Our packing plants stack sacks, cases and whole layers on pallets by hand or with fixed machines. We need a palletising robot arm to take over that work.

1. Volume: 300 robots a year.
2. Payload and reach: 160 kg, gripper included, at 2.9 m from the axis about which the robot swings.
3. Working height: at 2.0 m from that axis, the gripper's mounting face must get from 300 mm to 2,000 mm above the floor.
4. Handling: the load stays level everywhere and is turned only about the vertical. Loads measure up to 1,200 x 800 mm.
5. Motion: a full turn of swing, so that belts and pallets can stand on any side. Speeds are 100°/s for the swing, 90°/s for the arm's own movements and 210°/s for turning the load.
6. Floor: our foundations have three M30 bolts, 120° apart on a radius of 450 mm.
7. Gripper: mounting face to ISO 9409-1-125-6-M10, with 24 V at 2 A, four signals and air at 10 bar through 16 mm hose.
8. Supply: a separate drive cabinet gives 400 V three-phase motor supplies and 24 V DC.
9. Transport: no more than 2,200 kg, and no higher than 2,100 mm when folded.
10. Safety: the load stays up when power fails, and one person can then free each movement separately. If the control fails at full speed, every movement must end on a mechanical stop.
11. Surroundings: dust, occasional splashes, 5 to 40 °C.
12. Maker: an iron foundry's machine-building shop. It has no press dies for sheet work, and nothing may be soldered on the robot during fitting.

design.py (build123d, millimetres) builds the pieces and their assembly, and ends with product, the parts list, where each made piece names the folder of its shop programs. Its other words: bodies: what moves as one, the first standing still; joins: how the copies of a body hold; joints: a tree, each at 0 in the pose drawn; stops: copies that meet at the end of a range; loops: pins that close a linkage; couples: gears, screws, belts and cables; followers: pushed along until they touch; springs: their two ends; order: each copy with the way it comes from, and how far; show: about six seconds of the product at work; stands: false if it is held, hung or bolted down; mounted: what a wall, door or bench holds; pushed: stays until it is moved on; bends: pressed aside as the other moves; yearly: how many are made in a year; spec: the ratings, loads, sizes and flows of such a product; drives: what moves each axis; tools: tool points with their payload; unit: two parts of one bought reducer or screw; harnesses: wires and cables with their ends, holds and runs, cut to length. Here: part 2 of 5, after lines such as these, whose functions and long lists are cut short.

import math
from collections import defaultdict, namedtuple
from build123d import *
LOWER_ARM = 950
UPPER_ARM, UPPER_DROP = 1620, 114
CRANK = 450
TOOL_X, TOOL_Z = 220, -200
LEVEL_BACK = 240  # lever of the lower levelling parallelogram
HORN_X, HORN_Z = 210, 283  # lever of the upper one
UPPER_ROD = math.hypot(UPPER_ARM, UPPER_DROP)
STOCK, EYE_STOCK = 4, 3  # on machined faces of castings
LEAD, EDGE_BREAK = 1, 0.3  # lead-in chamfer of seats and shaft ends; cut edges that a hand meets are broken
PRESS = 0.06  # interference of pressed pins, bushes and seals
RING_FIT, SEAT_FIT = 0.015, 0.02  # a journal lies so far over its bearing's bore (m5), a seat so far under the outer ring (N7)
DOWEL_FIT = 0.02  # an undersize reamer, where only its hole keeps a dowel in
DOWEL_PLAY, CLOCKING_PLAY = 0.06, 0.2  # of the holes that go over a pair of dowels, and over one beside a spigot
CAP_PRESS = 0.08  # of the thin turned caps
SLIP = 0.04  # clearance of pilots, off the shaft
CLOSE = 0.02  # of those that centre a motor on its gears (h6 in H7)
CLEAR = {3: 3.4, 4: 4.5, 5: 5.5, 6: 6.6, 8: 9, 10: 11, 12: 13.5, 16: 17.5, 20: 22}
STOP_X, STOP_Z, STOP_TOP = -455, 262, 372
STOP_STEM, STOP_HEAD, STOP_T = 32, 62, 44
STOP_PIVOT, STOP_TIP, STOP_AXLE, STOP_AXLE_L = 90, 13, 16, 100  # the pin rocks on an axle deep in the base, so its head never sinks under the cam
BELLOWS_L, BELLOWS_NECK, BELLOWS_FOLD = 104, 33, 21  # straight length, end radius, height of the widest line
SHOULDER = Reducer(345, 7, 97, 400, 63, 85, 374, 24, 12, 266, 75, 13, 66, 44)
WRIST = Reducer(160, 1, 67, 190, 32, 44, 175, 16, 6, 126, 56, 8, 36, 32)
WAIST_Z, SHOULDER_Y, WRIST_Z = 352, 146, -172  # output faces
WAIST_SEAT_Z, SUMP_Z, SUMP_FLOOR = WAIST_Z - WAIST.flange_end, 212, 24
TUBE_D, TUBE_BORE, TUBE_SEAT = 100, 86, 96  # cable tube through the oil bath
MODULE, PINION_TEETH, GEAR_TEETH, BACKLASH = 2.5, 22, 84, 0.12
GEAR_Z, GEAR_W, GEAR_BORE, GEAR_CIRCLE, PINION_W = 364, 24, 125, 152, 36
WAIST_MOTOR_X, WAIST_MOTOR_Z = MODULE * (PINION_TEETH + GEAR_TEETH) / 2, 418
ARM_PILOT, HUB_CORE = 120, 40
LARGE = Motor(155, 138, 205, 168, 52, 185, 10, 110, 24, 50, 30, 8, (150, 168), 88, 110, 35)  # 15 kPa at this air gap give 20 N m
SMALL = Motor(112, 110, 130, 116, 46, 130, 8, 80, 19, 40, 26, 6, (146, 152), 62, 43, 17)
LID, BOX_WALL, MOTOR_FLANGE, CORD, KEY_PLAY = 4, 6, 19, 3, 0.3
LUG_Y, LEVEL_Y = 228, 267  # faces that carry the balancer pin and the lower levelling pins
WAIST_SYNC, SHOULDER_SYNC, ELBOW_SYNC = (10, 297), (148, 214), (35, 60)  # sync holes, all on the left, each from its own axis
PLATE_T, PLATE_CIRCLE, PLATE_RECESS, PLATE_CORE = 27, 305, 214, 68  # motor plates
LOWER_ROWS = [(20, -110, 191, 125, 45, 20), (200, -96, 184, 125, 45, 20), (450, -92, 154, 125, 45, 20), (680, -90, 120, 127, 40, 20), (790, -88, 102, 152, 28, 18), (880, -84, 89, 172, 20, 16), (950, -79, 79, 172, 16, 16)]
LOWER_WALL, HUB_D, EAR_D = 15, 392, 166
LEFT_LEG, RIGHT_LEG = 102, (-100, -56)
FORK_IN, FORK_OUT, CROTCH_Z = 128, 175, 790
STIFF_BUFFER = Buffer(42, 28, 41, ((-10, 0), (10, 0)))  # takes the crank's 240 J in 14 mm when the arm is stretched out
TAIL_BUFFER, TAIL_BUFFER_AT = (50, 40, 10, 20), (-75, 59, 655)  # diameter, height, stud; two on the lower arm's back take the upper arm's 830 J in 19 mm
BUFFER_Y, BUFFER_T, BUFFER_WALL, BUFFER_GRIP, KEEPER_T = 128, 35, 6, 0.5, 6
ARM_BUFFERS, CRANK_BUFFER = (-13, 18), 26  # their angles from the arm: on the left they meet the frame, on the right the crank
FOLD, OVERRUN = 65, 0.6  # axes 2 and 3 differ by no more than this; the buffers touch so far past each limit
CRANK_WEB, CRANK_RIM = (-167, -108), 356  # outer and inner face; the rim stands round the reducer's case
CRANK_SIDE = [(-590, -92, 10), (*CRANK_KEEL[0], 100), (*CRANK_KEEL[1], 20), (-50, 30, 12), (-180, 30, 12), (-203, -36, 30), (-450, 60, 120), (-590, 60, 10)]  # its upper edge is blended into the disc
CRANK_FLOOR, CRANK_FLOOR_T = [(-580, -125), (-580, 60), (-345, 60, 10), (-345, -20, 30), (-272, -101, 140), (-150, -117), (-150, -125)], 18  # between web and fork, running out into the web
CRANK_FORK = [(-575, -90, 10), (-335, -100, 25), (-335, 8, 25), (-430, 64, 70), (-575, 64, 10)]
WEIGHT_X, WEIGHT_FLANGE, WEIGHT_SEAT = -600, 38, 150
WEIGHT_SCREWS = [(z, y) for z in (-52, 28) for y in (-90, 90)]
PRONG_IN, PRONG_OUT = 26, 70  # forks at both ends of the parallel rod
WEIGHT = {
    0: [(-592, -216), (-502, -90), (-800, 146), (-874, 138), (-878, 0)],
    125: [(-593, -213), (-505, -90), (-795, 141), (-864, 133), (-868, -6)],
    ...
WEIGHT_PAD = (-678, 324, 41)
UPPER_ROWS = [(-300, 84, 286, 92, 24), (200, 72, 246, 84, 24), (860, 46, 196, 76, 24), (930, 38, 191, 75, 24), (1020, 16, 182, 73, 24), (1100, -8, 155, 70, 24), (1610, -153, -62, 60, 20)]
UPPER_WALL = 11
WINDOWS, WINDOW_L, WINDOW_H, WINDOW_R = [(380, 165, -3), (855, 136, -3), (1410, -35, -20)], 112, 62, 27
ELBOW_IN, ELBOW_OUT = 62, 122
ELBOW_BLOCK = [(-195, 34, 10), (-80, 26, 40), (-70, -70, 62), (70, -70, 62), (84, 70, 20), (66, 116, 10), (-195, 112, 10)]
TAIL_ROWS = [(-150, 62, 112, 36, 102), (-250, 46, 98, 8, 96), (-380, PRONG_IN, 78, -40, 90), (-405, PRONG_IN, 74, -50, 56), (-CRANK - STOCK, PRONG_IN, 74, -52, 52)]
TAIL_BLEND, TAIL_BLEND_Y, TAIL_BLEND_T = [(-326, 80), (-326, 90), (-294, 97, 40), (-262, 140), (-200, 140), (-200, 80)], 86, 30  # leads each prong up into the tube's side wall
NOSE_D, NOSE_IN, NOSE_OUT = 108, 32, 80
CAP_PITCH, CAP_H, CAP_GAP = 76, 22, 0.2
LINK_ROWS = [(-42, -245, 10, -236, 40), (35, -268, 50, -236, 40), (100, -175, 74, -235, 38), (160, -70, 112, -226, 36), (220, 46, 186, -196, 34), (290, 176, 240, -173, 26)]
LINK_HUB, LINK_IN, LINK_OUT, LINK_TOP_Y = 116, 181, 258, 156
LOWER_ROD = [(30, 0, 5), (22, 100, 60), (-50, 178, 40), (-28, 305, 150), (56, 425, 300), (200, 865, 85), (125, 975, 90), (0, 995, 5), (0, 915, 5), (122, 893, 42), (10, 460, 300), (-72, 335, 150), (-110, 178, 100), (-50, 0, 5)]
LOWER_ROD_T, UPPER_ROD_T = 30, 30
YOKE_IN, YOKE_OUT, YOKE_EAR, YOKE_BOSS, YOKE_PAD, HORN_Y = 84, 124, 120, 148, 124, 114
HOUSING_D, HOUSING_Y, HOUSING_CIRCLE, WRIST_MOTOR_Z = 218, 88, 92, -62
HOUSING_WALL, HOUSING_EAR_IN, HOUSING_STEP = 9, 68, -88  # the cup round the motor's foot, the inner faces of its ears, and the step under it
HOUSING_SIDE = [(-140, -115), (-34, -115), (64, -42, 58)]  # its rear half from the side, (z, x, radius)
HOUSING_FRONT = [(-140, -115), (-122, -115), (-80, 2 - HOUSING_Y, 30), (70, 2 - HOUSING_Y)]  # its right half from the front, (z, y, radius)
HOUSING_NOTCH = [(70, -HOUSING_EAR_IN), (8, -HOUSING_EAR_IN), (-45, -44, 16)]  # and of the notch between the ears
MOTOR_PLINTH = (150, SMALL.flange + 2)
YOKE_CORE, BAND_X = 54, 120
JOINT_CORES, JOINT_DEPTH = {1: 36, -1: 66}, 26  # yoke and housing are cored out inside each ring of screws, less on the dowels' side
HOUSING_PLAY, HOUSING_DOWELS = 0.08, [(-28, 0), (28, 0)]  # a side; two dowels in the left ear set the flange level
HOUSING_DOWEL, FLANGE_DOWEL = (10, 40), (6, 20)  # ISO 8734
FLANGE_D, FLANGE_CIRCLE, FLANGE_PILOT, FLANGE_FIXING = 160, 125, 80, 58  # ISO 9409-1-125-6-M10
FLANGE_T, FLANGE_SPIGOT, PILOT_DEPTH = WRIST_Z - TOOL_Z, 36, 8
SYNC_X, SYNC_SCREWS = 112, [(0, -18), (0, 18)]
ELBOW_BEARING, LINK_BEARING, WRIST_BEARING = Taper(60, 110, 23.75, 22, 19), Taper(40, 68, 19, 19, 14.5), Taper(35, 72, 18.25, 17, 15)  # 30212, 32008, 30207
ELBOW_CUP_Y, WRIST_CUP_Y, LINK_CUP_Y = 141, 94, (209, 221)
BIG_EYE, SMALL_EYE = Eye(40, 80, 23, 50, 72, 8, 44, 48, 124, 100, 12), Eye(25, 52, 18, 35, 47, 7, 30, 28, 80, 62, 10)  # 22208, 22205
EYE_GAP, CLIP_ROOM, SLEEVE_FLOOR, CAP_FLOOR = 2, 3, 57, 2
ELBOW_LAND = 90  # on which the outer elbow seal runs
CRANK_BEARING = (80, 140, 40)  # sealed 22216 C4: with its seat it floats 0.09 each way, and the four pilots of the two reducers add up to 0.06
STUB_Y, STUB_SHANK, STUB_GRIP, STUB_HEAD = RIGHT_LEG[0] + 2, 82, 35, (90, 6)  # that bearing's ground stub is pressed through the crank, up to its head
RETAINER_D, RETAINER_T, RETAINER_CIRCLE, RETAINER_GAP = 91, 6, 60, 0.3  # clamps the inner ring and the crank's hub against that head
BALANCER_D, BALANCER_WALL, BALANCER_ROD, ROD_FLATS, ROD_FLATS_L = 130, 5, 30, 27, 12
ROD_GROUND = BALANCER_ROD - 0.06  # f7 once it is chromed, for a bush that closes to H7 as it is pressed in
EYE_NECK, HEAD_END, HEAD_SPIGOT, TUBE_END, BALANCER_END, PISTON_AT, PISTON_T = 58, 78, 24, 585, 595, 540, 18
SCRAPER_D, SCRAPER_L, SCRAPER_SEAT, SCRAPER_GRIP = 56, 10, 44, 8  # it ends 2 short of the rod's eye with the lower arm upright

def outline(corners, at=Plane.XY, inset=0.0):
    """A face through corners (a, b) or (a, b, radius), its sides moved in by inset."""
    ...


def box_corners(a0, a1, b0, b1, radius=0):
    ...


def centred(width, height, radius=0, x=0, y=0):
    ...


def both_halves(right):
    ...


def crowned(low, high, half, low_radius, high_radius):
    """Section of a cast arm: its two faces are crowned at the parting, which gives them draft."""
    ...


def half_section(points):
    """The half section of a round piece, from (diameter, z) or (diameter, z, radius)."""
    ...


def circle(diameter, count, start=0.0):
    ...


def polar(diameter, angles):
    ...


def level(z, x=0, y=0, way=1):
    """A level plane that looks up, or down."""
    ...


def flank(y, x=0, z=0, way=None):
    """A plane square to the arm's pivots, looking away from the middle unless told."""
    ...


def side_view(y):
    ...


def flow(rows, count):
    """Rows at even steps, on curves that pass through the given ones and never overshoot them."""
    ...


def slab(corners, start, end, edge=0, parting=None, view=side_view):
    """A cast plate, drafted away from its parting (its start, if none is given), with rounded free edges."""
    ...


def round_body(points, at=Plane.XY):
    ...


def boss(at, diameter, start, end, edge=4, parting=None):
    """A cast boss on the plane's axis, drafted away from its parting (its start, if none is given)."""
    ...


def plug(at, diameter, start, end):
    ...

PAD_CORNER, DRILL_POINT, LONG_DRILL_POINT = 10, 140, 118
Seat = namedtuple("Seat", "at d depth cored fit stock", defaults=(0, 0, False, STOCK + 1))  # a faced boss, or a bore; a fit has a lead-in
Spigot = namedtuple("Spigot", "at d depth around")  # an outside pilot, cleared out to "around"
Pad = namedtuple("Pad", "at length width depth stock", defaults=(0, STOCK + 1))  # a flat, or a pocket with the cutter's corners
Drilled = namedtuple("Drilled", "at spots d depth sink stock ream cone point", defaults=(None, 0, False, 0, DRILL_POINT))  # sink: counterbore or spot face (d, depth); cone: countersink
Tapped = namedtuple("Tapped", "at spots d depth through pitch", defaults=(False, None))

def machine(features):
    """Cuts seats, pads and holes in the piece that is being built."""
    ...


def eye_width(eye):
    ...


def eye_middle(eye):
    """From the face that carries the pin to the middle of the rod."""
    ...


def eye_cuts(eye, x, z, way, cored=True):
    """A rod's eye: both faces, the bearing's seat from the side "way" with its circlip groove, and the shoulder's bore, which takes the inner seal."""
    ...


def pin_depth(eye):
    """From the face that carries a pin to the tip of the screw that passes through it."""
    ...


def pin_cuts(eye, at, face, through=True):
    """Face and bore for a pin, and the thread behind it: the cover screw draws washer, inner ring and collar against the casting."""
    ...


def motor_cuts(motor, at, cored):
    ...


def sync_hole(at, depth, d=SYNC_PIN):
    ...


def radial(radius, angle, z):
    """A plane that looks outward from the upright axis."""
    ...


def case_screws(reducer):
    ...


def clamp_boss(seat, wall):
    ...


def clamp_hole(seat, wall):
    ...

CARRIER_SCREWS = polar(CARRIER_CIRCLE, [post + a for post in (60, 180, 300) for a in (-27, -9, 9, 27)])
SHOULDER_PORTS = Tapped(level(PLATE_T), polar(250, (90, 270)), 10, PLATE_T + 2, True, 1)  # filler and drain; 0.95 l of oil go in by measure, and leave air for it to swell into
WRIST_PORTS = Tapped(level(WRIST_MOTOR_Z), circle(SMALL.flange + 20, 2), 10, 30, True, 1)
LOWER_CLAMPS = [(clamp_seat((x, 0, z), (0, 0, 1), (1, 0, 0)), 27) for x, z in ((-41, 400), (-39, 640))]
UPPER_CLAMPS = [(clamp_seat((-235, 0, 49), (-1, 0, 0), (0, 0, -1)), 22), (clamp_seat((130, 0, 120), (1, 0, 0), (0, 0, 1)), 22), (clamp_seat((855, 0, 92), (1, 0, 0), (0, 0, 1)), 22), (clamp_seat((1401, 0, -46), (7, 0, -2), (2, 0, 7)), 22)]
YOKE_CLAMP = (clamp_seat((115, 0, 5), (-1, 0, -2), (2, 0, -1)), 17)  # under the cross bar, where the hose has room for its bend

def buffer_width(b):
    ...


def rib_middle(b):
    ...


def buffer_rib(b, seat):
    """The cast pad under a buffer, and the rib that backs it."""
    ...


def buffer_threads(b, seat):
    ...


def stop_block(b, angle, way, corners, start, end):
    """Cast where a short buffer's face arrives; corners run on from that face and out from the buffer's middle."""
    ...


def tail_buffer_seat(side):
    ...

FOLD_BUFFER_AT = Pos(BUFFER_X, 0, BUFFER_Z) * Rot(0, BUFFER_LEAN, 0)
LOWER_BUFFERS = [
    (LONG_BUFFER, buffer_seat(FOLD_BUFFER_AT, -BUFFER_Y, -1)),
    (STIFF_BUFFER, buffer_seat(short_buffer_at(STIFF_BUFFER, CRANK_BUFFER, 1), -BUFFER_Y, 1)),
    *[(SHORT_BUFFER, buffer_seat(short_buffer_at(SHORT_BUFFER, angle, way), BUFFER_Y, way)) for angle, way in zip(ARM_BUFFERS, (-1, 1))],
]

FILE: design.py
def lower_arm_skin():
    with BuildPart() as arm:
        loft([outline(crowned(*row), level(z)) for z, *row in flow(LOWER_ROWS, 20)])
        add(boss(flank(0), HUB_D + 6, RIGHT_LEG[0] - STOCK, SHOULDER_Y - 6, 8, 0))
        add(boss(flank(0), SHOULDER.carrier + 14, SHOULDER_Y - 10, SHOULDER_Y + STOCK, 2))
        add(boss(flank(0, 0, LOWER_ARM), EAR_D + 8, -FORK_OUT - STOCK, FORK_OUT + STOCK, 5, 0))
        add(round_body([(0, 0), (HUB_D + 40, 0, 6), (HUB_D + 50, 60), (0, 60)], flank(RIGHT_LEG[0] - STOCK)), mode=Mode.SUBTRACT)  # room for the crank's disc
        for side in (-1, 1):
            add(slab(box_corners(52, 82, 515, 560, 5), side * 115, side * 131, 2))  # the fixture holds it by these pads
        add(boss(flank(-115, 31, 264), 38, 0, 50, 8))  # and by this peg
        add([boss(tail_buffer_seat(side), TAIL_BUFFER[0] + 16, 20, 0) for side in (-1, 1)], mode=Mode.SUBTRACT)  # room for the tail buffers to bulge
        add([shape for buffer in LOWER_BUFFERS for shape in buffer_rib(*buffer)])
        add([clamp_boss(*clamp) for clamp in LOWER_CLAMPS])
    return arm.part


def lower_arm_room():
    with BuildPart() as room:
        loft([outline(crowned(*row), level(z), LOWER_WALL) for z, *row in flow([(250, *LOWER_ROWS[1][1:2], 178, 125, 45, 30), *[(*r[:5], 30) for r in LOWER_ROWS[2:4]], (CROTCH_Z + 40, -84, 94, 110, 40, 30)], 8)])
        loft([outline(box_corners(-66, front, y, LEFT_LEG - 8, 25), level(z)) for z, front, y in ((100, 160, RIGHT_LEG[1] + 8), (262, 150, -96))])
        extrude(outline(box_corners(RIGHT_LEG[1], LEFT_LEG, -300, 165, 60), Plane.YZ), 215, both=True)  # between the legs
        extrude(outline([(-114, 170), (-114, -40, 100), (-52, -205), (-215, -205), (-215, 170)], side_view(0)), 115, (0, -1, 0))  # lets the waist motor out under the arm
        extrude(outline(box_corners(-FORK_IN, FORK_IN, CROTCH_Z, LOWER_ARM + 170, 60), Plane.YZ), 135, both=True)  # fork
        extrude(outline([(60, LEFT_LEG + 5), (60, LEFT_LEG - 45), (185, LEFT_LEG - 6), (185, LEFT_LEG + 5)]), 7, both=True, mode=Mode.SUBTRACT)  # rib on the driven leg
        add([clamp_boss(*clamp) for clamp in LOWER_CLAMPS], mode=Mode.SUBTRACT)
        add([boss(tail_buffer_seat(side), TAIL_BUFFER[0] + 36, 8, -20, 8) for side in (-1, 1)], mode=Mode.SUBTRACT)
        add([plug(flank(-40), CRANK_BEARING[1] - 16, 0, 85), plug(flank(0), HUB_CORE, 0, SHOULDER_Y + 30)])
        add(plug(flank(0, 0, LOWER_ARM), 90 - 2 * STOCK, -FORK_OUT - 25, FORK_OUT + 25))
    return room.part


def arm_face_cuts(side, wall, cored=HUB_CORE):
    """Where a shoulder reducer's carrier is screwed on."""
    face = flank(side * SHOULDER_Y)
    return [Seat(face, SHOULDER.carrier + 20, 0, cored), Seat(face, ARM_PILOT, 6, cored, True, 0), Tapped(face, CARRIER_SCREWS, 16, wall)]


def grease_port(side):
    """On top of an ear, between the elbow bearing and its outer seal."""
    return level(LOWER_ARM + EAR_D / 2, 0, side * (ELBOW_CUP_Y + ELBOW_BEARING.cup + 3))


def lower_arm_cuts():
    leg, cored = flank(RIGHT_LEG[0]), CRANK_BEARING[1] - 16
    cuts = [*arm_face_cuts(1, 29), Seat(leg, 180, 0, cored), Seat(leg, CRANK_BEARING[1] + SLIP, RIGHT_LEG[1] - RIGHT_LEG[0] + 1, cored, True, 0)]  # G7, right through: the ring floats, as the reducers locate arm and crank
    cuts += [sync_hole(flank(LOWER_ROWS[1][3], *SHOULDER_SYNC), 12), sync_hole(flank(FORK_OUT, ELBOW_SYNC[0], LOWER_ARM + ELBOW_SYNC[1]), FORK_OUT - FORK_IN)]
    for side in (-1, 1):
        ear = flank(side * FORK_OUT, 0, LOWER_ARM)
        cuts += [
            Seat(ear, EAR_D + 6, 0, 82),
            Seat(ear, ELBOW_BEARING.outside - SEAT_FIT, FORK_OUT - ELBOW_CUP_Y, 82, True, 0),
            Seat(flank(side * ELBOW_CUP_Y, 0, LOWER_ARM), 90, ELBOW_CUP_Y - FORK_IN + 1, 82, True, 0),
            Drilled(grease_port(side), [(0, 0)], 4, 30),
            Tapped(grease_port(side), [(0, 0)], 6, 8),
            Tapped(tail_buffer_seat(side), [(0, 0)], *TAIL_BUFFER[2:], True),
        ]
    return cuts + [buffer_threads(*buffer) for buffer in LOWER_BUFFERS] + [clamp_hole(*clamp) for clamp in LOWER_CLAMPS]


def make_lower_arm():
    with BuildPart() as arm:
        add(lower_arm_skin())
        add(lower_arm_room(), mode=Mode.SUBTRACT)
        machine(lower_arm_cuts())
    return arm.part


def crank_skin():
    outer, inner = CRANK_WEB
    anvil = [(Rot(0, -FOLD - OVERRUN, 0) * FOLD_BUFFER_AT * Pos(0, 0, z)).position for z in (-115, 100)]  # upper edge, which meets the long buffer
    with BuildPart() as web:
        add(slab([*CRANK_SIDE[:3], (-172, 78, 10), (anvil[0].X, anvil[0].Z, 25), (anvil[1].X, anvil[1].Z, 30), (-480, 60, 80), CRANK_SIDE[-1]], -BUFFER_Y, outer, 5))
        add(stop_block(STIFF_BUFFER, CRANK_BUFFER + FOLD, 1, [(0, -60, 4), (110, -125, 4), (40, 10, 20), (0, 21, 4)], -BUFFER_Y, outer))
        extrude(outline([(-365, outer - 20), (-400, outer), (-480, -142, 120), (-620, -142), (-620, outer - 20)]), 200, both=True, mode=Mode.SUBTRACT)  # it thins toward the counterweight
    with BuildPart() as crank:
        add(boss(flank(inner), HUB_D, 0, inner - outer, 5))
        add(boss(flank(inner, way=1), 96, -2, STUB_Y + STOCK - inner, 2))  # shoulder for the bearing in the lower arm's leg
        add([web.part, slab(CRANK_SIDE, -BUFFER_Y, inner, 9)])
        add(round_body([(0, STOCK), (CRANK_RIM, STOCK, 5), (CRANK_RIM + 2, 30), (0, 30)], flank(-SHOULDER_Y)), mode=Mode.SUBTRACT)
        extrude(outline(CRANK_FLOOR, level(-90)), CRANK_FLOOR_T, (0, 0, 1))
        add(slab(CRANK_FORK, -PRONG_OUT + 4, PRONG_OUT - 4, 8, 0))
        add(boss(flank(0, -CRANK), 74, -PRONG_OUT - STOCK, PRONG_OUT + STOCK, 2, 0))
        add(slab(box_corners(WEIGHT_X - STOCK - 1.5, WEIGHT_X + WEIGHT_FLANGE + 4.5, -94, 62, 8), -WEIGHT_SEAT, WEIGHT_SEAT, 5, 0))
        extrude(outline([(-430, -104), (-620, -69), (-620, -104)], Plane.XZ), 200, both=True, mode=Mode.SUBTRACT)  # clears the frame's neck while the buffer gives
    return crank.part


def crank_room():
    with BuildPart() as room:
        extrude(outline([(-CRANK - 100, -70, 50), (-CRANK + 80, -70, 50), (-CRANK + 85, -18, 10), (-CRANK + 160, 10), (-CRANK + 160, 90), (-CRANK - 175, 90), (-CRANK - 175, 28), (-CRANK - 102, -4, 10)], Plane.XZ), PRONG_IN, both=True)
        add(plug(flank(0, -CRANK), BIG_EYE.collar - 2 * STOCK, -PRONG_OUT - 30, PRONG_OUT + 30))
        add(plug(flank(0), STUB_SHANK - 2 * STOCK, -SHOULDER_Y - 30, -30))
        add(plug(flank(0, -CRANK), 88, CRANK_WEB[0] - 20, CRANK_WEB[1] + 10))  # way in for the pin's sleeve
    return room.part


def prong_cuts(cored):
    """Faces of a fork of the parallel rod, and the bore for its pin."""
    return [cut for s in (-1, 1) for cut in (Seat(flank(s * PRONG_OUT, -CRANK), 78, stock=8), Seat(flank(s * PRONG_OUT, -CRANK), BIG_EYE.collar, PRONG_OUT - PRONG_IN + 1, cored, True, 0))]


def weight_face(x, way):
    return Plane((x, 0, 0), (0, 0, 1), (way, 0, 0))


def crank_cuts():
    head, cored = flank(STUB_Y - STUB_GRIP), STUB_SHANK - 2 * STOCK
    return [
        *arm_face_cuts(-1, 29, cored),
        Seat(head, STUB_HEAD[0] + 2, 0, cored, stock=STUB_HEAD[1] + 2),
        Seat(head, STUB_SHANK, STUB_GRIP + 1, cored, True, 0),
        Seat(flank(STUB_Y, way=1), 102, 0, cored),
        *prong_cuts(BIG_EYE.collar - 2 * STOCK),
        Pad(weight_face(WEIGHT_X, -1), 210, 320, stock=7),
        Drilled(weight_face(WEIGHT_X + WEIGHT_FLANGE, 1), WEIGHT_SCREWS, 24, WEIGHT_FLANGE, (36, 0), 6),
    ]


def make_crank():
    with BuildPart() as crank:
        add(crank_skin())
        add(crank_room(), mode=Mode.SUBTRACT)
        machine(crank_cuts())
    return crank.part


def counterweight_skin():
    with BuildPart() as weight:
        loft([outline([(x, z, 12) for x, z in WEIGHT[abs(y)]], side_view(y)) for y in sorted({s * y for y in WEIGHT for s in (-1, 1)})], ruled=True)
        fillet(weight.faces().sort_by(Axis.Y)[0].edges() + weight.faces().sort_by(Axis.Y)[-1].edges(), 8)
        extrude(outline(both_halves([(-480, -330), (WEIGHT_X + STOCK, -175, 40)]), level(-260)), 450, (0, 0, 1), mode=Mode.SUBTRACT)  # bay for the crank
        extrude(outline([(-604, -15), (-520, -120), (-480, -120), (-480, -15)], Plane.XZ), 335, both=True, mode=Mode.SUBTRACT)  # clears the lower rod while the buffer gives
        extrude(outline([(-235, -240), (235, -240), (150, -150, 80), (-150, -150, 80)], Plane.YZ.offset(-750)), 300, (1, 0, 0), mode=Mode.SUBTRACT)  # arch over the frame's disc
        add(slab([(-760, -60, 6), (WEIGHT_X + STOCK + 2, -98, 6), (WEIGHT_X + STOCK + 2, 58, 12), (-790, 128, 6)], -152, 152, 5, 0))
        extrude(outline([(-560, 0), (-900, 118), (-900, 200), (-560, 200)], Plane.XZ), 42, both=True, mode=Mode.SUBTRACT)  # groove for the parallel rod
        pad = boss(Plane(WEIGHT_PAD, z_dir=WEIGHT_CORE.z_dir), 34, -6, 4, 2)  # the fixture holds it by these pads
        add([pad, pad.mirror(Plane.XZ)])
    return weight.part


WEIGHT_CORE = Plane((-551, 0, -150), (-4, 0, 3), (3, 0, 4))


def counterweight_room():
    with BuildPart() as room:  # a flat core keeps the walls under 60
        extrude(outline(both_halves([(345, -150, 60), (255, -358, 30), (42, -358, 20), (42, -280, 10), (-40, -280), (-40, -205), (150, -205, 20)]), WEIGHT_CORE), 26, both=True)
        extrude(outline([(-652, -116, 8), (-652, 12, 12), (-832, 68, 12), (-832, 18, 12)], Plane.XZ), 135, both=True)
    return room.part


def counterweight_cuts():
    return [Pad(weight_face(WEIGHT_X, 1).shift_origin((WEIGHT_X, 0, -20)), 200, 324, stock=8), Tapped(weight_face(WEIGHT_X, 1), WEIGHT_SCREWS, 20, 38)]


def make_counterweight():
    with BuildPart() as weight:
        add(counterweight_skin())
        add(counterweight_room(), mode=Mode.SUBTRACT)
        machine(counterweight_cuts())
    return weight.part


def upper_sections(rows, inset=0):
    return [outline(crowned(low, high, half, r, r), Plane((x, 0, 0), (0, 0, 1), (1, 0, 0)), inset) for x, low, high, half, r in rows]


def upper_arm_skin():
    with BuildPart() as arm:
        loft(upper_sections(flow(UPPER_ROWS, 25)))
        extrude(outline([(-290, 60), (-290, 104, 10), (-172, 300), (-350, 300), (-350, 60)], Plane.XZ), 120, both=True, mode=Mode.SUBTRACT)  # sloping open rear
        add(slab(ELBOW_BLOCK, -ELBOW_OUT + 2, ELBOW_OUT - 2, 6, 0))
        add(boss(flank(0), 104, -ELBOW_OUT - STOCK, ELBOW_OUT + STOCK, 2, 0))
        for side in (-1, 1):
            loft([outline(box_corners(*sorted((side * y0, side * y1)), z0, z1, 8), Plane.YZ.offset(x)) for x, y0, y1, z0, z1 in TAIL_ROWS], ruled=True)
            extrude(outline(TAIL_BLEND, side_view(side * TAIL_BLEND_Y)), TAIL_BLEND_T, (0, -side, 0))
        add(slab(box_corners(-392, -366, 58, 94, 8), -81, 81, 4, 0))  # bridge across the tail
        add(boss(flank(0, UPPER_ARM, -UPPER_DROP), NOSE_D + 4, -NOSE_OUT - STOCK, NOSE_OUT + STOCK, 4, 0))
        add(slab([(1465, -95, 8), (1478, -168, 25), (1545, -178, 60), (1600, -150, 8), (1590, -110, 8)], NOSE_IN + 4, 72, 5))  # skid under the nose
        add([clamp_boss(*clamp) for clamp in UPPER_CLAMPS])
        add(slab(box_corners(-10, 40, 218, 236, 5), -93, 93, 2, 0))  # the fixture holds it by these pads
    return arm.part


def upper_arm_room():
    with BuildPart() as room:
        loft(upper_sections([(-330, *UPPER_ROWS[0][1:]), *UPPER_ROWS[1:-1], (1552, -137, -38, 61, 20)], UPPER_WALL), ruled=True)
        add([clamp_boss(*clamp) for clamp in UPPER_CLAMPS], mode=Mode.SUBTRACT)
        for x, z, angle in WINDOWS:
            with BuildSketch(Plane.XZ), Locations((x, z)):
                RectangleRounded(WINDOW_L, WINDOW_H, WINDOW_R, rotation=angle)
            extrude(amount=110, both=True)
        extrude(outline([(1545, 10), (1700, 10), (1700, -190), (1575, -190), (1545, -118, 10)], Plane.XZ), NOSE_IN, both=True)  # the cables leave between the nose's ears
    with BuildPart() as gap:
        extrude(outline([(-215, -95), (110, -95), (110, 66), (-215, 76)], Plane.XZ), ELBOW_IN - 8, both=True)  # and come in between the elbow's
    return room.part + gap.part

def cap_face():
    return Plane((-CRANK, 0, 0), (0, 0, 1), (-1, 0, 0))


def upper_arm_cuts():
    cuts = [Tapped(cap_face(), [(a * CAP_PITCH / 2, b * (PRONG_IN + PRONG_OUT) / 2) for a in (-1, 1) for b in (-1, 1)], 12, 24)]
    for side in (-1, 1):
        elbow, nose = flank(side * ELBOW_OUT), flank(side * NOSE_OUT, UPPER_ARM, -UPPER_DROP)
        cuts += [
            Seat(elbow, 110), Seat(elbow, ELBOW_BEARING.bore, 28, 0, True, 0), Tapped(elbow.offset(-28), [(0, 0)], 36, 40, True, 2),
            Seat(nose, NOSE_D + 8), Seat(nose, WRIST_BEARING.bore, 20, 0, True, 0), Tapped(nose.offset(-20), [(0, 0)], 24, 28, True, 2),
            Pad(flank(side * PRONG_OUT, -CRANK - 12), 24, 130, PRONG_OUT - PRONG_IN + 1),
        ]
    return cuts + prong_cuts(0) + [sync_hole(flank(ELBOW_OUT - 2, *ELBOW_SYNC), 12)] + [clamp_hole(*clamp) for clamp in UPPER_CLAMPS]


def make_upper_arm():
    with BuildPart() as arm:
        add(upper_arm_skin())
        add(upper_arm_room(), mode=Mode.SUBTRACT)
        machine(upper_arm_cuts())
    return arm.part


def eye_boss(eye, x, z):
    return boss(flank(0, x, z), eye.boss, -eye_width(eye) / 2 - EYE_STOCK, eye_width(eye) / 2 + EYE_STOCK, 7, 0)


def eye_core(eye):
    return eye.lip - 2 * STOCK


def eye_cores(eye, places):
    return Compound([boss(flank(0, x, z), eye_core(eye) + 2, -45, 45, 0, 0) for x, z in places])


def parallel_rod_skin():
    with BuildPart() as rod:
        add(slab(box_corners(-36, 36, 0, LOWER_ARM, 10), -19, 19, 6, 0))
        for side in (-1, 1):  # I section
            add(slab(box_corners(-21, 21, 95, LOWER_ARM - 95, 20), side * 22, side * 8, 5), mode=Mode.SUBTRACT)
        add([eye_boss(BIG_EYE, 0, z) for z in (0, LOWER_ARM)])
    return rod.part


def parallel_rod_room():
    return eye_cores(BIG_EYE, [(0, 0), (0, LOWER_ARM)])


def parallel_rod_cuts():
    return eye_cuts(BIG_EYE, 0, 0, -1) + eye_cuts(BIG_EYE, 0, LOWER_ARM, -1)


def make_parallel_rod():
    with BuildPart() as rod:
        add(parallel_rod_skin())
        add(parallel_rod_room(), mode=Mode.SUBTRACT)
        machine(parallel_rod_cuts())
    return rod.part


def lower_rod_skin():
    with BuildPart() as rod:
        add(slab(LOWER_ROD, -LOWER_ROD_T / 2, LOWER_ROD_T / 2, 4, 0))
        add([eye_boss(BIG_EYE, 0, z) for z in (0, LOWER_ARM)])
    return rod.part


def lower_rod_room():
    return parallel_rod_room()


def lower_rod_cuts():
    return parallel_rod_cuts()


def make_lower_rod():
    with BuildPart() as rod:
        add(lower_rod_skin())
        add(lower_rod_room(), mode=Mode.SUBTRACT)
        machine(lower_rod_cuts())
    return rod.part


def upper_rod_skin():
    with BuildPart() as rod:
        add(slab(both_halves([(UPPER_ROD, -32, 9), (UPPER_ROD - 110, -21, 200), (110, -21, 200), (0, -32, 9)]), -UPPER_ROD_T / 2, UPPER_ROD_T / 2, 7, 0))
        add([eye_boss(SMALL_EYE, x, 0) for x in (0, UPPER_ROD)])
    return rod.part


def upper_rod_room():
    return eye_cores(SMALL_EYE, [(0, 0), (UPPER_ROD, 0)])


def upper_rod_cuts():
    return eye_cuts(SMALL_EYE, 0, 0, 1) + eye_cuts(SMALL_EYE, UPPER_ROD, 0, -1)


def make_upper_rod():
    with BuildPart() as rod:
        add(upper_rod_skin())
        add(upper_rod_room(), mode=Mode.SUBTRACT)
        machine(upper_rod_cuts())
    return rod.part


def link_skin():
    rows = flow(LINK_ROWS, 14)
    with BuildPart() as link:
        loft([outline(box_corners(x0, x1, y - t / 2, y + t / 2, 9), level(z)) for z, x0, x1, y, t in rows])
        loft([outline(box_corners(x0 + 42, x1 - 22, y - 45, y - 4, 9), level(z)) for z, x0, x1, y, t in rows[1:-2]], mode=Mode.SUBTRACT)  # sunk web
        add(boss(flank(-LINK_IN), LINK_HUB, 0, LINK_OUT - LINK_IN + STOCK, 8, 50))
        add(boss(flank(-LEVEL_Y, -LEVEL_BACK), 116, -pin_depth(BIG_EYE), STOCK, 8, -31))
        add(boss(flank(-LINK_TOP_Y, HORN_X, HORN_Z), SMALL_EYE.boss, -STOCK, pin_depth(SMALL_EYE), 7, 15))
        extrude(outline([(-225, 40), (-257, 40), (-240, 120, 10), (-212, 135)], Plane.YZ.offset(-12)), 7, both=True)  # rib over the hub
    return link.part


def link_room():
    return plug(flank(-LINK_IN), LINK_BEARING.outside - 2 * STOCK, -20, LINK_OUT - LINK_IN + 25)


def link_cuts():
    d, cored = LINK_BEARING.outside - SEAT_FIT, LINK_BEARING.outside - 2 * STOCK
    return [
        Seat(flank(-LINK_OUT), LINK_HUB + 2, 0, cored),
        Seat(flank(-LINK_OUT), d, LINK_OUT - LINK_CUP_Y[1], cored, True, 0),
        Seat(flank(-LINK_IN, way=1), d, LINK_CUP_Y[0] - LINK_IN, cored, True, 0),
        *pin_cuts(BIG_EYE, flank(-LEVEL_Y, -LEVEL_BACK), 120),
        *pin_cuts(SMALL_EYE, flank(-LINK_TOP_Y, HORN_X, HORN_Z, 1), 86),
    ]


def make_link():
    with BuildPart() as link:
        add(link_skin())
        add(link_room(), mode=Mode.SUBTRACT)
        machine(link_cuts())
    return link.part


def yoke_skin():
    with BuildPart() as arm:
        add(boss(flank(YOKE_IN), YOKE_EAR, 0, YOKE_OUT - YOKE_IN + STOCK, 8))
        add(slab([(0, -54, 8), (85, -36, 60), (TOOL_X, -36, 8), (TOOL_X, 36, 8), (85, 36, 60), (0, 54, 8)], HOUSING_Y + 6, YOKE_OUT - 4, 4))
        add([boss(flank(HOUSING_Y, TOOL_X), YOKE_BOSS, 2, YOKE_OUT - HOUSING_Y + 2, 5), boss(flank(HOUSING_Y, TOOL_X), YOKE_PAD, 4, -STOCK, 1)])
    with BuildPart() as yoke:
        with BuildSketch(level(-4)):  # guard band round the motor
            add(outline(both_halves([(TOOL_X + BAND_X + 16, -YOKE_OUT + 2, 76), (TOOL_X, -YOKE_OUT + 2)])))
            add(outline(both_halves([(TOOL_X + BAND_X, -YOKE_OUT + 18, 60), (TOOL_X, -YOKE_OUT + 18)])), mode=Mode.SUBTRACT)
        extrude(amount=50, dir=(0, 0, 1))
        fillet(yoke.edges().filter_by(Plane.XY).filter_by_position(Axis.X, TOOL_X + 1, 1000), 4)
        add([arm.part, arm.part.mirror(Plane.XZ)])
        add(slab([(88, 10, 8), (272, 10, 8), (HORN_X + 42, HORN_Z + 40, 38), (HORN_X - 24, HORN_Z + 40, 38)], -HOUSING_Y - 2, -HORN_Y + 2, 5))  # horn
        add(boss(flank(-HORN_Y, HORN_X, HORN_Z), 64, -pin_depth(SMALL_EYE), STOCK, 3, -14))
        add([boss(flank(side * HOUSING_Y, TOOL_X), d, -STOCK, JOINT_DEPTH, 6) for side, d in JOINT_CORES.items()], mode=Mode.SUBTRACT)
        extrude(outline(box_corners(-13, 13, -YOKE_CLAMP[1], 0, 5), Plane(YOKE_CLAMP[0].origin, YOKE_CLAMP[0].x_dir, (0, -1, 0))), HOUSING_Y + 12, both=True)  # cross bar
    return yoke.part


def yoke_room():
    return plug(flank(0), YOKE_CORE, -YOKE_OUT - 25, YOKE_OUT + 25)


def yoke_cuts():
    cuts = [*pin_cuts(SMALL_EYE, flank(-HORN_Y, HORN_X, HORN_Z), 70), Tapped(flank(-YOKE_OUT + 4, SYNC_X), SYNC_SCREWS, 4, 9), clamp_hole(*YOKE_CLAMP)]
    for side in (-1, 1):
        ear = flank(side * YOKE_OUT)
        cuts += [
            Seat(ear, YOKE_EAR + 4, 0, YOKE_CORE),
            Seat(ear, WRIST_BEARING.outside - SEAT_FIT, YOKE_OUT - WRIST_CUP_Y, YOKE_CORE, True, 0),
            Seat(flank(side * WRIST_CUP_Y), 62, WRIST_CUP_Y - YOKE_IN + 1, YOKE_CORE, True, 0),
            Pad(flank(side * HOUSING_Y, TOOL_X, way=-side), YOKE_PAD + 6, YOKE_PAD + 6),
            Drilled(flank(side * (YOKE_OUT + 2), TOOL_X), circle(HOUSING_CIRCLE, 12, 15), CLEAR[8], YOKE_OUT + 2 - HOUSING_Y, (15, 11)),
        ]
    return cuts + [Drilled(flank(YOKE_OUT + 2, TOOL_X), HOUSING_DOWELS, HOUSING_DOWEL[0] - DOWEL_FIT, YOKE_OUT + 2 - HOUSING_Y, ream=True)]


def make_yoke():
    with BuildPart() as yoke:
        add(yoke_skin())
        add(yoke_room(), mode=Mode.SUBTRACT)
        machine(yoke_cuts())
    return yoke.part


def mirrored(half):
    """Corners (across, z, radius) of an outline that is alike on both sides, from its half (z, across, radius)."""
    return [(across, z, *rest) for z, across, *rest in both_halves(half)]


def wrist_housing_skin():
    bottom, top, floor = WRIST_Z + WRIST.flange_end - STOCK, HOUSING_FRONT[-1][0], WRIST_MOTOR_Z - 10
    with BuildPart() as well:
        revolve(half_section([(0, floor), (HOUSING_D - 2 * HOUSING_WALL, floor, 5), (HOUSING_D - 2 * HOUSING_WALL, top), (0, top)]), Axis.Z)
        Box(HOUSING_D, 2 * HOUSING_EAR_IN, HOUSING_D, mode=Mode.INTERSECT)
        extrude(outline(mirrored(HOUSING_NOTCH), Plane.YZ), HOUSING_D, both=True)
    with BuildPart() as housing:
        revolve(half_section([(0, bottom), (WRIST.flange + 2, bottom, 2), (HOUSING_D - 14, HOUSING_STEP - 10, 10), (HOUSING_D, HOUSING_STEP, 10), (HOUSING_D, top), (0, top)]), Axis.Z)
        extrude(outline(mirrored(HOUSING_FRONT), Plane.YZ), HOUSING_D, both=True, mode=Mode.INTERSECT)
        extrude(outline(mirrored(HOUSING_SIDE), Plane.XZ), HOUSING_D, both=True, mode=Mode.INTERSECT)
        add(well.part, mode=Mode.SUBTRACT)
        add([boss(flank(side * HOUSING_Y), YOKE_PAD - 6, -8, STOCK, 6) for side in (-1, 1)])  # what the mill leaves of the round edge leads it into the yoke
        add([boss(flank(side * HOUSING_Y), d, STOCK, HOUSING_EAR_IN - HOUSING_Y - 18, 0) for side, d in JOINT_CORES.items()], mode=Mode.SUBTRACT)
        add(slab(centred(*MOTOR_PLINTH, 26), floor - 2, WRIST_MOTOR_Z + STOCK, view=level))
    return housing.part


def wrist_housing_room():
    return round_body([(0, -170), (WRIST.body - 2 * STOCK, -170), (WRIST.body - 2 * STOCK, -85, 4), (60, -83, 4), (60, -30), (0, -30)])


def wrist_housing_cuts():
    under, top, ear, wall = level(WRIST_Z + WRIST.flange_end, way=-1), level(WRIST_MOTOR_Z), HOUSING_Y - HOUSING_PLAY, HOUSING_Y - HOUSING_EAR_IN
    return [
        Seat(under, WRIST.flange + 10, 0, WRIST.body - 2 * STOCK),
        Seat(under, WRIST.body, WRIST.end - WRIST.flange_end + 0.8 * CORD, WRIST.body - 2 * STOCK, True, 0),
        Tapped(under, case_screws(WRIST), WRIST.screw, 16),
        Pad(top, MOTOR_PLINTH[0] + 4, MOTOR_PLINTH[1] + 4),
        *motor_cuts(SMALL, top, 60),
        WRIST_PORTS,
        *[cut for s in (-1, 1) for cut in (Pad(flank(s * ear), YOKE_PAD, YOKE_PAD), Tapped(flank(s * ear), circle(HOUSING_CIRCLE, 12, 15), 8, wall, True))],
        Drilled(flank(ear), HOUSING_DOWELS, HOUSING_DOWEL[0] + DOWEL_PLAY, wall, ream=True),
        Drilled(radial(HOUSING_D / 2, 160, WRIST_MOTOR_Z - 8), [(0, 0)], 6, HOUSING_WALL + 7, stock=1, point=LONG_DRILL_POINT),  # drains the cup
        sync_hole(radial(HOUSING_D / 2, 180, -79), 10, FLANGE_DOWEL[0]),  # a two-pin gauge lines the flange's hole up under it
    ]


def make_wrist_housing():
    with BuildPart() as housing:
        add(wrist_housing_skin())
        add(wrist_housing_room(), mode=Mode.SUBTRACT)
        machine(wrist_housing_cuts())
    return housing.part


def motor_plate_skin():
    return boss(Plane.XY, SHOULDER.body, -5 - STOCK, PLATE_T, 4)


def motor_plate_room():
    return boss(Plane.XY, PLATE_CORE + 4, -40, PLATE_T + 30, 0, -5 - STOCK)


def motor_plate_cuts():
    motor, under = level(PLATE_T - 4), level(-5, way=-1)
    return [
        Seat(under, SHOULDER.body + 6, 0, SHOULDER.carrier - 4),
        Spigot(under, SHOULDER.carrier + 14 - CLOSE, 5, SHOULDER.body + 6),
        Seat(under, SHOULDER.carrier - 4, 2, PLATE_CORE),  # clears the carrier's screws, and leaves 7 under the motor's
        Seat(motor, PLATE_RECESS, 0, PLATE_CORE, stock=9),
        *motor_cuts(LARGE, motor, PLATE_CORE),
        Drilled(level(PLATE_T), circle(PLATE_CIRCLE, 8, 22.5), CLEAR[10], PLATE_T, (24, 12)),
        SHOULDER_PORTS,
    ]


def make_motor_plate():
    with BuildPart() as plate:
        add(motor_plate_skin())
        add(motor_plate_room(), mode=Mode.SUBTRACT)
        machine(motor_plate_cuts())
    return plate.part


# ================================================================ shafts, pins, rings and caps: z of the elbow and wrist shafts is the distance from the arm's middle
def stud(d, pitch, tip, shoulder):
    """A threaded end with its chamfer and relief, from the tip to the shoulder."""
    way, root = math.copysign(1, shoulder - tip), d - 1.7 * pitch
    return [(0, tip), (d - 2 * pitch, tip), (d, tip + way * pitch), (d, shoulder - way * 2.5 * pitch), (root, shoulder - way * 2.5 * pitch), (root, shoulder)]


def journal(d, start, end):
    """A seat from its shoulder to its lead-in."""
    return [(d, start), (d, end - math.copysign(LEAD, end - start)), (d - 2 * LEAD, end)]


def hex_socket(z, key, depth):
    machine([Drilled(level(z), [(0, 0)], key, depth + 3)])
    extrude(outline(circle((key + 0.1) / math.cos(math.pi / 6), 6), level(z)), depth, (0, 0, -1), mode=Mode.SUBTRACT)


ELBOW_NUT_Y = ELBOW_CUP_Y + ELBOW_BEARING.width + 3
LINK_NUT_Y, WRIST_NUT_Y = LINK_CUP_Y[1] + LINK_BEARING.width, WRIST_CUP_Y + WRIST_BEARING.width
ELBOW_STUB = [*stud(36, 2, 66, 94.5), *journal(ELBOW_BEARING.bore - SLIP, ELBOW_OUT, 94.5)[::-1], *journal(70, ELBOW_OUT, ELBOW_CUP_Y), *journal(ELBOW_BEARING.bore + RING_FIT, ELBOW_CUP_Y, 180)]
ELBOW_THREADS = [(36, 2, 66, 89.5), (60, 2, 180, ELBOW_NUT_Y - 1)]
LINK_THREAD, WRIST_THREADS = (40, 1.5, 251, LINK_NUT_Y - 1), [(24, 2, 34, 55.5), (35, 1.5, 122, WRIST_NUT_Y - 1)]
SHAFT_KEY, SHAFT_SOCKET = 17, 16


def pin_end(eye, face):
    """Collar and journal for a rod's eye."""
    shoulder = face + eye_middle(eye) - eye.width / 2
    return [*journal(eye.collar, face, shoulder), *journal(eye.bore + RING_FIT, shoulder, pin_tip(eye, face)), (0, pin_tip(eye, face))]


def pin_tip(eye, face):
    return face + eye_middle(eye) + eye.width / 2 - 0.3


def pin_thread(eye, face):
    return Tapped(level(pin_tip(eye, face)), [(0, 0)], eye.screw, 2.2 * eye.screw)


def make_right_elbow_shaft():
    with BuildPart() as shaft:
        cone = LINK_CUP_Y[0] - LINK_BEARING.width
        revolve(half_section([*ELBOW_STUB, *journal(50, 180, cone), *journal(LINK_BEARING.bore + RING_FIT, cone, LINK_THREAD[2]), (0, LINK_THREAD[2])]), Axis.Z)
        hex_socket(LINK_THREAD[2], SHAFT_KEY, SHAFT_SOCKET)
    return shaft.part


TOMMY_HOLE = Drilled(Plane((25, 0, 204), z_dir=(1, 0, 0)), [(0, 0)], 20, 56)


def make_left_elbow_shaft():
    with BuildPart() as shaft:
        revolve(half_section([*ELBOW_STUB, *journal(50, 180, LUG_Y), *pin_end(SMALL_EYE, LUG_Y)]), Axis.Z)
        machine([pin_thread(SMALL_EYE, LUG_Y), TOMMY_HOLE])
    return shaft.part


def make_wrist_shaft():
    with BuildPart() as shaft:
        end = WRIST_THREADS[1][2]
        revolve(half_section([*stud(24, 2, 34, 60.5), *journal(WRIST_BEARING.bore - SLIP, NOSE_OUT, 60.5)[::-1], *journal(45, NOSE_OUT, WRIST_CUP_Y), *journal(WRIST_BEARING.bore + RING_FIT, WRIST_CUP_Y, end), (0, end)]), Axis.Z)
        hex_socket(end, SHAFT_KEY, SHAFT_SOCKET)
    return shaft.part


def make_pin(eye):
    with BuildPart() as pin:
        revolve(half_section([(0, -eye.grip), *journal(eye.shank + PRESS, 0, -eye.grip)[::-1], *pin_end(eye, 0)]), Axis.Z)
        machine([Drilled(level(pin_tip(eye, 0)), [(0, 0)], CLEAR[eye.screw], pin_tip(eye, 0) + eye.grip)])
    return pin.part


RETAINER_THREADS = Tapped(level(CRANK_BEARING[2] - RETAINER_GAP), circle(RETAINER_CIRCLE, 4), 6, 11)


def make_crank_stub():
    head, height = STUB_HEAD
    tip, back = RETAINER_THREADS.at.origin.Z, -STUB_GRIP - height
    with BuildPart() as stub:
        revolve(half_section([(0, back), *journal(head, -STUB_GRIP, back)[::-1], *journal(STUB_SHANK + PRESS, -STUB_GRIP, -1)[:2], *journal(CRANK_BEARING[0] + RING_FIT, -1, tip), (0, tip)]), Axis.Z)
        machine([RETAINER_THREADS])
    return stub.part


def countersunk(screw, start, top):
    """The hole for an ISO 10642 screw, from its mouth down."""
    head = 2.24 * screw
    return [(head, top), (CLEAR[screw], top - math.copysign(head - CLEAR[screw], top - start) / 2), (CLEAR[screw], start)]


def washer_top(eye):
    return eye.seal + CLIP_ROOM + 6


def make_cover_washer(eye):
    with BuildPart() as washer:
        top = washer_top(eye)
        revolve(half_section([*journal(eye.collar, top - 5, 0)[::-1], (eye.washer, top - 5), (eye.washer, top - 2), (eye.washer - 4, top), *countersunk(eye.screw, 0, top)]), Axis.Z)
    return washer.part


FORK_PIN_THREAD = Tapped(level(-55, way=-1), [(0, 0)], 10, 22)


def make_fork_pin():
    half = BIG_EYE.width / 2
    with BuildPart() as pin:
        revolve(half_section([(0, -55), *journal(BIG_EYE.bore - SLIP, -half - 1, -55)[::-1], (BIG_EYE.bore + RING_FIT, -half), (BIG_EYE.bore + RING_FIT, half), *journal(BIG_EYE.collar + PRESS, PRONG_OUT, half)[::-1], *journal(62, PRONG_OUT, PRONG_OUT + 4), (0, PRONG_OUT + 4)]), Axis.Z)
        machine([FORK_PIN_THREAD])
    return pin.part


def make_thrust_sleeve():
    half = BIG_EYE.width / 2
    with BuildPart() as sleeve:
        revolve(half_section([(BIG_EYE.bore, SLEEVE_FLOOR), (BIG_EYE.bore, half + LEAD), (BIG_EYE.bore + 2 * LEAD, half), *journal(BIG_EYE.collar - SLIP, PRONG_OUT, half)[::-1], *journal(62, PRONG_OUT, PRONG_OUT + 4), *countersunk(10, SLEEVE_FLOOR, PRONG_OUT + 4)]), Axis.Z)
    return sleeve.part


def make_ring(bore, outside, length):
    with BuildPart() as ring:
        revolve(half_section(box_corners(bore, outside, 0, length)), Axis.Z)
        chamfer(ring.edges().filter_by(GeomType.CIRCLE), 0.5)
    return ring.part


def make_seal_ring():
    """Clamped between an elbow bearing and its nut, which it reaches over."""
    with BuildPart() as ring:
        bore, skirt = ELBOW_BEARING.bore + 0.1, ELBOW_LAND - 8
        revolve(half_section([(bore, 0), (ELBOW_LAND - 2 * LEAD, 0), *journal(ELBOW_LAND, LEAD, 10), (skirt, 10), (skirt, 3), (bore, 3)]), Axis.Z)
    return ring.part


def make_cap(bore, outside, height):
    with BuildPart() as cap:
        revolve(half_section([(0, CAP_FLOOR), (bore - 8, CAP_FLOOR), (bore - 8, -7), *journal(bore + CAP_PRESS, 0, -7)[::-1], (outside, 0), (outside, height - 3), (outside - 6, height), (0, height)]), Axis.Z)
    return cap.part


def make_link_cap():
    return make_cap(LINK_BEARING.outside - SEAT_FIT, 86, 7)


def make_wrist_cap():
    return make_cap(WRIST_BEARING.outside - SEAT_FIT, 98, 9)


def make_link_spacer():
    return make_ring(LINK_BEARING.bore + 0.1, 48, LINK_CUP_Y[1] - LINK_CUP_Y[0])


def make_cable_tube():
    low, high = SUMP_Z - SUMP_FLOOR, WAIST_MOTOR_Z + 4
    with BuildPart() as tube:
        revolve(half_section([*journal(TUBE_SEAT + PRESS, SUMP_Z, low)[::-1], *journal(TUBE_D, SUMP_Z, high), (TUBE_BORE + 4, high), (TUBE_BORE, high - 2), (TUBE_BORE, low + 2), (TUBE_BORE + 4, low)]), Axis.Z)
    return tube.part


FLANGE_PIN = polar(68, [90])  # clocks the flange on the reducer


def tool_flange_cuts():
    face = level(0, way=-1)
    return [
        Tapped(face, circle(FLANGE_CIRCLE, 6, 30), 10, FLANGE_T, True),
        sync_hole(radial(FLANGE_D / 2, 180, FLANGE_T / 2), 10, FLANGE_DOWEL[0]),
        Drilled(face, polar(FLANGE_CIRCLE, [0]), 10, 14, ream=True),
        Drilled(face.offset(-PILOT_DEPTH), FLANGE_PIN, FLANGE_DOWEL[0] + CLOCKING_PLAY, FLANGE_T - PILOT_DEPTH),
        Drilled(face.offset(-PILOT_DEPTH), circle(FLANGE_FIXING, 6), CLEAR[12], FLANGE_T - PILOT_DEPTH, (20, 13)),
    ]


def make_tool_flange():
    with BuildPart() as flange:
        revolve(half_section([(0, PILOT_DEPTH), (FLANGE_PILOT, PILOT_DEPTH), (FLANGE_PILOT, LEAD), (FLANGE_PILOT + 2 * LEAD, 0), (FLANGE_D - 2 * LEAD, 0), *journal(FLANGE_D, LEAD, FLANGE_T), *journal(FLANGE_SPIGOT - SLIP, FLANGE_T, FLANGE_T + 4), (0, FLANGE_T + 4)]), Axis.Z)
        machine(tool_flange_cuts())
    return flange.part


# ================================================================ waist gears
def gear_face(teeth):
    """Involute teeth of 20 degrees, one of them on +x."""
    pitch = MODULE * teeth / 2
    base, root, tip = pitch * math.cos(math.radians(20)), pitch - 1.25 * MODULE, pitch + MODULE
    involute = lambda r: math.sqrt(max(r * r / base / base - 1, 0)) - math.acos(min(base / r, 1))
    half = lambda r: (math.pi * MODULE / 2 - BACKLASH) / 2 / pitch + involute(pitch) - involute(r)
    at = lambda r, angle: Vector(r * math.cos(angle), r * math.sin(angle))
    foot, sides = max(base, root), []
    for k in range(teeth):
        middle = 2 * math.pi * k / teeth
        for way in (-1, 1):
            sides.append(Edge.make_three_point_arc(*(at(r, middle + way * half(r)) for r in (foot, (foot + tip) / 2, tip))))
            sides += [Edge.make_line(*(at(r, middle + way * half(r)) for r in (root, foot)))] if foot > root else []
        sides.append(Edge.make_three_point_arc(*(at(tip, middle + way * half(tip)) for way in (-1, 0, 1))))
        sides.append(Edge.make_line(at(root, middle + half(root)), at(root, middle + 2 * math.pi / teeth - half(root))))
    return Face(Wire(sides))


CENTRE_GEAR_HOLES = Drilled(level(GEAR_W), circle(GEAR_CIRCLE, 8, 22.5), CLEAR[8], GEAR_W, (15, 9))


def make_centre_gear_blank():
    with BuildPart() as blank:
        add(plug(Plane.XY, MODULE * (GEAR_TEETH + 2), 0, GEAR_W))
        machine([Seat(level(0, way=-1), GEAR_BORE, GEAR_W, 0, True, 0)])
    return blank.part


def make_centre_gear():
    with BuildPart() as gear:
        add(make_centre_gear_blank())
        extrude(gear_face(GEAR_TEETH), GEAR_W, (0, 0, 1), mode=Mode.INTERSECT)
        machine([CENTRE_GEAR_HOLES])
    return gear.part


def key_top(motor):
    """DIN 6885 key on the motor's shaft."""
    return motor.shaft / 2 + 0.375 * motor.key


def keyway(motor, start, length):
    extrude(outline(box_corners(0, key_top(motor) + KEY_PLAY, -motor.key / 2, motor.key / 2), level(start)), length, (0, 0, 1), mode=Mode.SUBTRACT)


def make_pinion_blank():
    with BuildPart() as blank:
        add(plug(Plane.XY, MODULE * (PINION_TEETH + 2), 0, PINION_W))
        machine([Seat(level(PINION_W), LARGE.shaft, PINION_W, 0, True, 0)])
    return blank.part


def make_pinion():
    with BuildPart() as pinion:
        add(make_pinion_blank())
        extrude(gear_face(PINION_TEETH), PINION_W, (0, 0, 1), mode=Mode.INTERSECT)
        keyway(LARGE, 0, PINION_W)
    return pinion.part


def make_pinion_washer():
    with BuildPart() as washer:
        revolve(half_section([*journal(36, 0, 7), *countersunk(8, 0, 7)]), Axis.Z)
    return washer.part


# ================================================================ balancer
BALANCER_BORE = BALANCER_D - 2 * BALANCER_WALL
ROD_THREADS = [(20, 1.5, EYE_NECK - 20, EYE_NECK - 3.75), (20, 1.5, PISTON_AT + 15, PISTON_AT - 11.25)]
HEAD_SCREWS = [Plane((x, y, HEAD_END + 13), z_dir=(x, y, 0)) for x, y in circle(BALANCER_D, 6)]
SPRING_SEAT, SPRING_GUIDE, BUSH_AT = TUBE_END - 10, 73, BALANCER_END - SCRAPER_GRIP - 30
# of shot-peened silicon-chrome wire, wound to opposite hands and greased; each has room to swell as it shortens, and neither is slender enough to buckle
SPRINGS = {"Outer spring": (117, 11, 13.5, 515), "Inner spring": (92, 8.5, 18, 460)}  # outside, wire, active coils, free length
BALANCER_EYE = [(-40, -40, 39.9), (40, -40, 39.9), (40, 19, 39.9), (22, 35, 12), (22, EYE_NECK), (-22, EYE_NECK), (-22, 35, 12), (-40, 19, 39.9)]


def balancer_eye_cuts():
    return [*eye_cuts(SMALL_EYE, 0, 0, 1, False), Tapped(level(EYE_NECK), [(0, 0)], 20, 22, False, 1.5)]


def make_balancer_eye():
    with BuildPart() as eye:
        extrude(outline(BALANCER_EYE, Plane.XZ), eye_width(SMALL_EYE) / 2, both=True)
        machine(balancer_eye_cuts())
    return eye.part


def balancer_head_cuts():
    return [*[Tapped(at.offset(-BALANCER_WALL), [(0, 0)], 8, 15, True) for at in HEAD_SCREWS], Drilled(level(HEAD_END + 4), polar(70, [90]), 4, 26)]  # and a vent


def make_balancer_head():
    end = HEAD_END + HEAD_SPIGOT
    with BuildPart() as head:
        revolve(half_section([*stud(20, 1.5, EYE_NECK - 20, EYE_NECK), (90, EYE_NECK), (BALANCER_D, HEAD_END - 8), (BALANCER_D, HEAD_END), *journal(BALANCER_BORE - 0.3, HEAD_END, end), (90, end), (90, HEAD_END + 4), (0, HEAD_END + 4)]), Axis.Z)
        machine(balancer_head_cuts())
    return head.part


def balancer_tube_cuts():
    return [Drilled(at, [(0, 0)], 8.4, BALANCER_WALL + 1) for at in HEAD_SCREWS]


def make_balancer_tube():
    with BuildPart() as tube:
        revolve(half_section(box_corners(BALANCER_BORE, BALANCER_D, HEAD_END, TUBE_END)), Axis.Z)
        machine(balancer_tube_cuts())
    return tube.part


def make_balancer_gland():
    with BuildPart() as gland:
        floor = BALANCER_END - SCRAPER_GRIP
        outside = [*journal(SPRING_GUIDE, SPRING_SEAT, SPRING_SEAT - 20)[::-1], *journal(BALANCER_BORE - 0.3, TUBE_END, SPRING_SEAT)[::-1], (BALANCER_D, TUBE_END), (BALANCER_D, BALANCER_END - 4), (BALANCER_D - 8, BALANCER_END)]
        inside = [(SCRAPER_SEAT + 2 * LEAD, BALANCER_END), (SCRAPER_SEAT, BALANCER_END - LEAD), (SCRAPER_SEAT, floor), (38, floor), (36, floor - LEAD), (36, BUSH_AT), (32, BUSH_AT), (32, SPRING_SEAT - 20)]
        revolve(half_section(outside + inside), Axis.Z)
    return gland.part


def make_rod_scraper():
    with BuildPart() as scraper:
        bore = BALANCER_ROD + 0.15
        revolve(half_section([(bore, 0.5 - SCRAPER_GRIP), *journal(SCRAPER_SEAT + CAP_PRESS, 0, 0.5 - SCRAPER_GRIP)[::-1], (SCRAPER_D, 0), (SCRAPER_D, SCRAPER_L - 4), (SCRAPER_D - 8, SCRAPER_L), (bore, SCRAPER_L)]), Axis.Z)
    return scraper.part


PISTON_THREAD = Tapped(level(PISTON_AT - 15, way=-1), [(0, 0)], 20, PISTON_T + 15, True, 1.5)
PISTON_VENTS = Drilled(level(PISTON_AT + PISTON_T), circle(44, 2, 90), 6, PISTON_T + 15)


def make_piston():
    with BuildPart() as piston:
        d = BALANCER_BORE - 0.4
        revolve(half_section([(0, PISTON_AT - 15), *journal(SPRING_GUIDE, PISTON_AT, PISTON_AT - 15)[::-1], (d - 2 * LEAD, PISTON_AT), *journal(d, PISTON_AT + LEAD, PISTON_AT + PISTON_T), (0, PISTON_AT + PISTON_T)]), Axis.Z)
        machine([PISTON_THREAD, PISTON_VENTS])
    return piston.part


def piston_rod_cuts():
    """Spanner flats behind the eye; they stay out of the part of the scraper that lies in the gland."""
    return [Pad(flank(side * ROD_FLATS / 2, 0, EYE_NECK - 2), 2 * BALANCER_ROD, 2 * (ROD_FLATS_L + 2), stock=2) for side in (1, -1)]


def make_piston_rod():
    with BuildPart() as rod:
        revolve(half_section([*stud(20, 1.5, EYE_NECK - 20, EYE_NECK), (ROD_GROUND - 2 * LEAD, EYE_NECK), *journal(ROD_GROUND, EYE_NECK + LEAD, PISTON_AT - 15), *stud(20, 1.5, PISTON_AT + 15, PISTON_AT - 15)[::-1]]), Axis.Z)
        machine(piston_rod_cuts())
    return rod.part


def spring_length():
    return SPRING_SEAT + PISTON_AT - BALANCER_SPAN.length


def make_spring(outside, wire, *_):
    with BuildPart() as spring:
        revolve(half_section(box_corners(outside - 2 * wire, outside, 0, spring_length())), Axis.Z)
    return spring.part


# ================================================================ milled blocks
TAIL_CAP = [(38, -13, 20), (CAP_H, -27, 10.5), (CAP_H, -52, 4), (CAP_GAP, -52)]
STOP_L = STOP_TOP - STOP_PIVOT
# tempered to 30 HRC (750 MPa), the stem bends at the deck at 87 kN on the cam: by 29 degrees in a crash of 4200 J, and its head stays in the cam's way up to 6200 J; it is then replaced
STOP_PIN = [(y, z, r) for z, y, r in both_halves([(STOP_L, -STOP_HEAD / 2, 4), (STOP_L - 14, -STOP_HEAD / 2, 4), (STOP_L - 32, -STOP_STEM / 2, 22), (-STOP_STEM / 2, -STOP_STEM / 2, 15.9)])]


def tail_cap_cuts():
    width = PRONG_OUT - PRONG_IN
    return [Seat(level(width), BIG_EYE.collar, width + 0.5, stock=0), Drilled(Plane((CAP_H, 0, width / 2), (0, 1, 0), (1, 0, 0)), circle(CAP_PITCH, 2), CLEAR[12], CAP_H, (20, 0), 3)]


def make_tail_cap():
    with BuildPart() as cap:
        extrude(outline(both_halves(TAIL_CAP)), PRONG_OUT - PRONG_IN, (0, 0, 1))
        machine(tail_cap_cuts())
    return cap.part

def stop_pin_cuts():
    return [Drilled(level(STOP_T), [(0, 0)], STOP_AXLE + 0.25, STOP_T)]


def make_stop_pin():
    with BuildPart() as pin:
        extrude(outline(STOP_PIN), STOP_T, (0, 0, 1))
        machine(stop_pin_cuts())
    return pin.part


def buffer_outline(b):
    return outline(box_corners(-buffer_width(b), 0, -b.length / 2, b.length / 2, 4))


def buffer_cuts(b):
    """A window a little under its rib, over which the buffer is stretched."""
    return [Pad(level(BUFFER_T, rib_middle(b)), b.rib - 2 * BUFFER_GRIP, b.length - 2 * (BUFFER_WALL + BUFFER_GRIP), BUFFER_T + 0.5, 0)]


def make_buffer(b):
    with BuildPart() as rubber:
        extrude(buffer_outline(b), BUFFER_T, (0, 0, 1))
        machine(buffer_cuts(b))
    return rubber.part


# ================================================================ rubber mouldings
def oval_body(points):
    """A profile (radius, z) drawn round the oval of the bellows."""
    with BuildPart() as body:
        extrude(outline([(r, z, *rest) for z, r, *rest in both_halves([(z, r, *rest) for r, z, *rest in points])], Plane.XZ), BELLOWS_L / 2, both=True)
        end = revolve(outline([(0, points[0][1]), *points, (0, points[-1][1])], Plane.XZ), Axis.Z, 180, mode=Mode.PRIVATE)
        add([Rot(0, 0, turn) * Pos(0, BELLOWS_L / 2) * end for turn in (0, 180)])
    return body.part
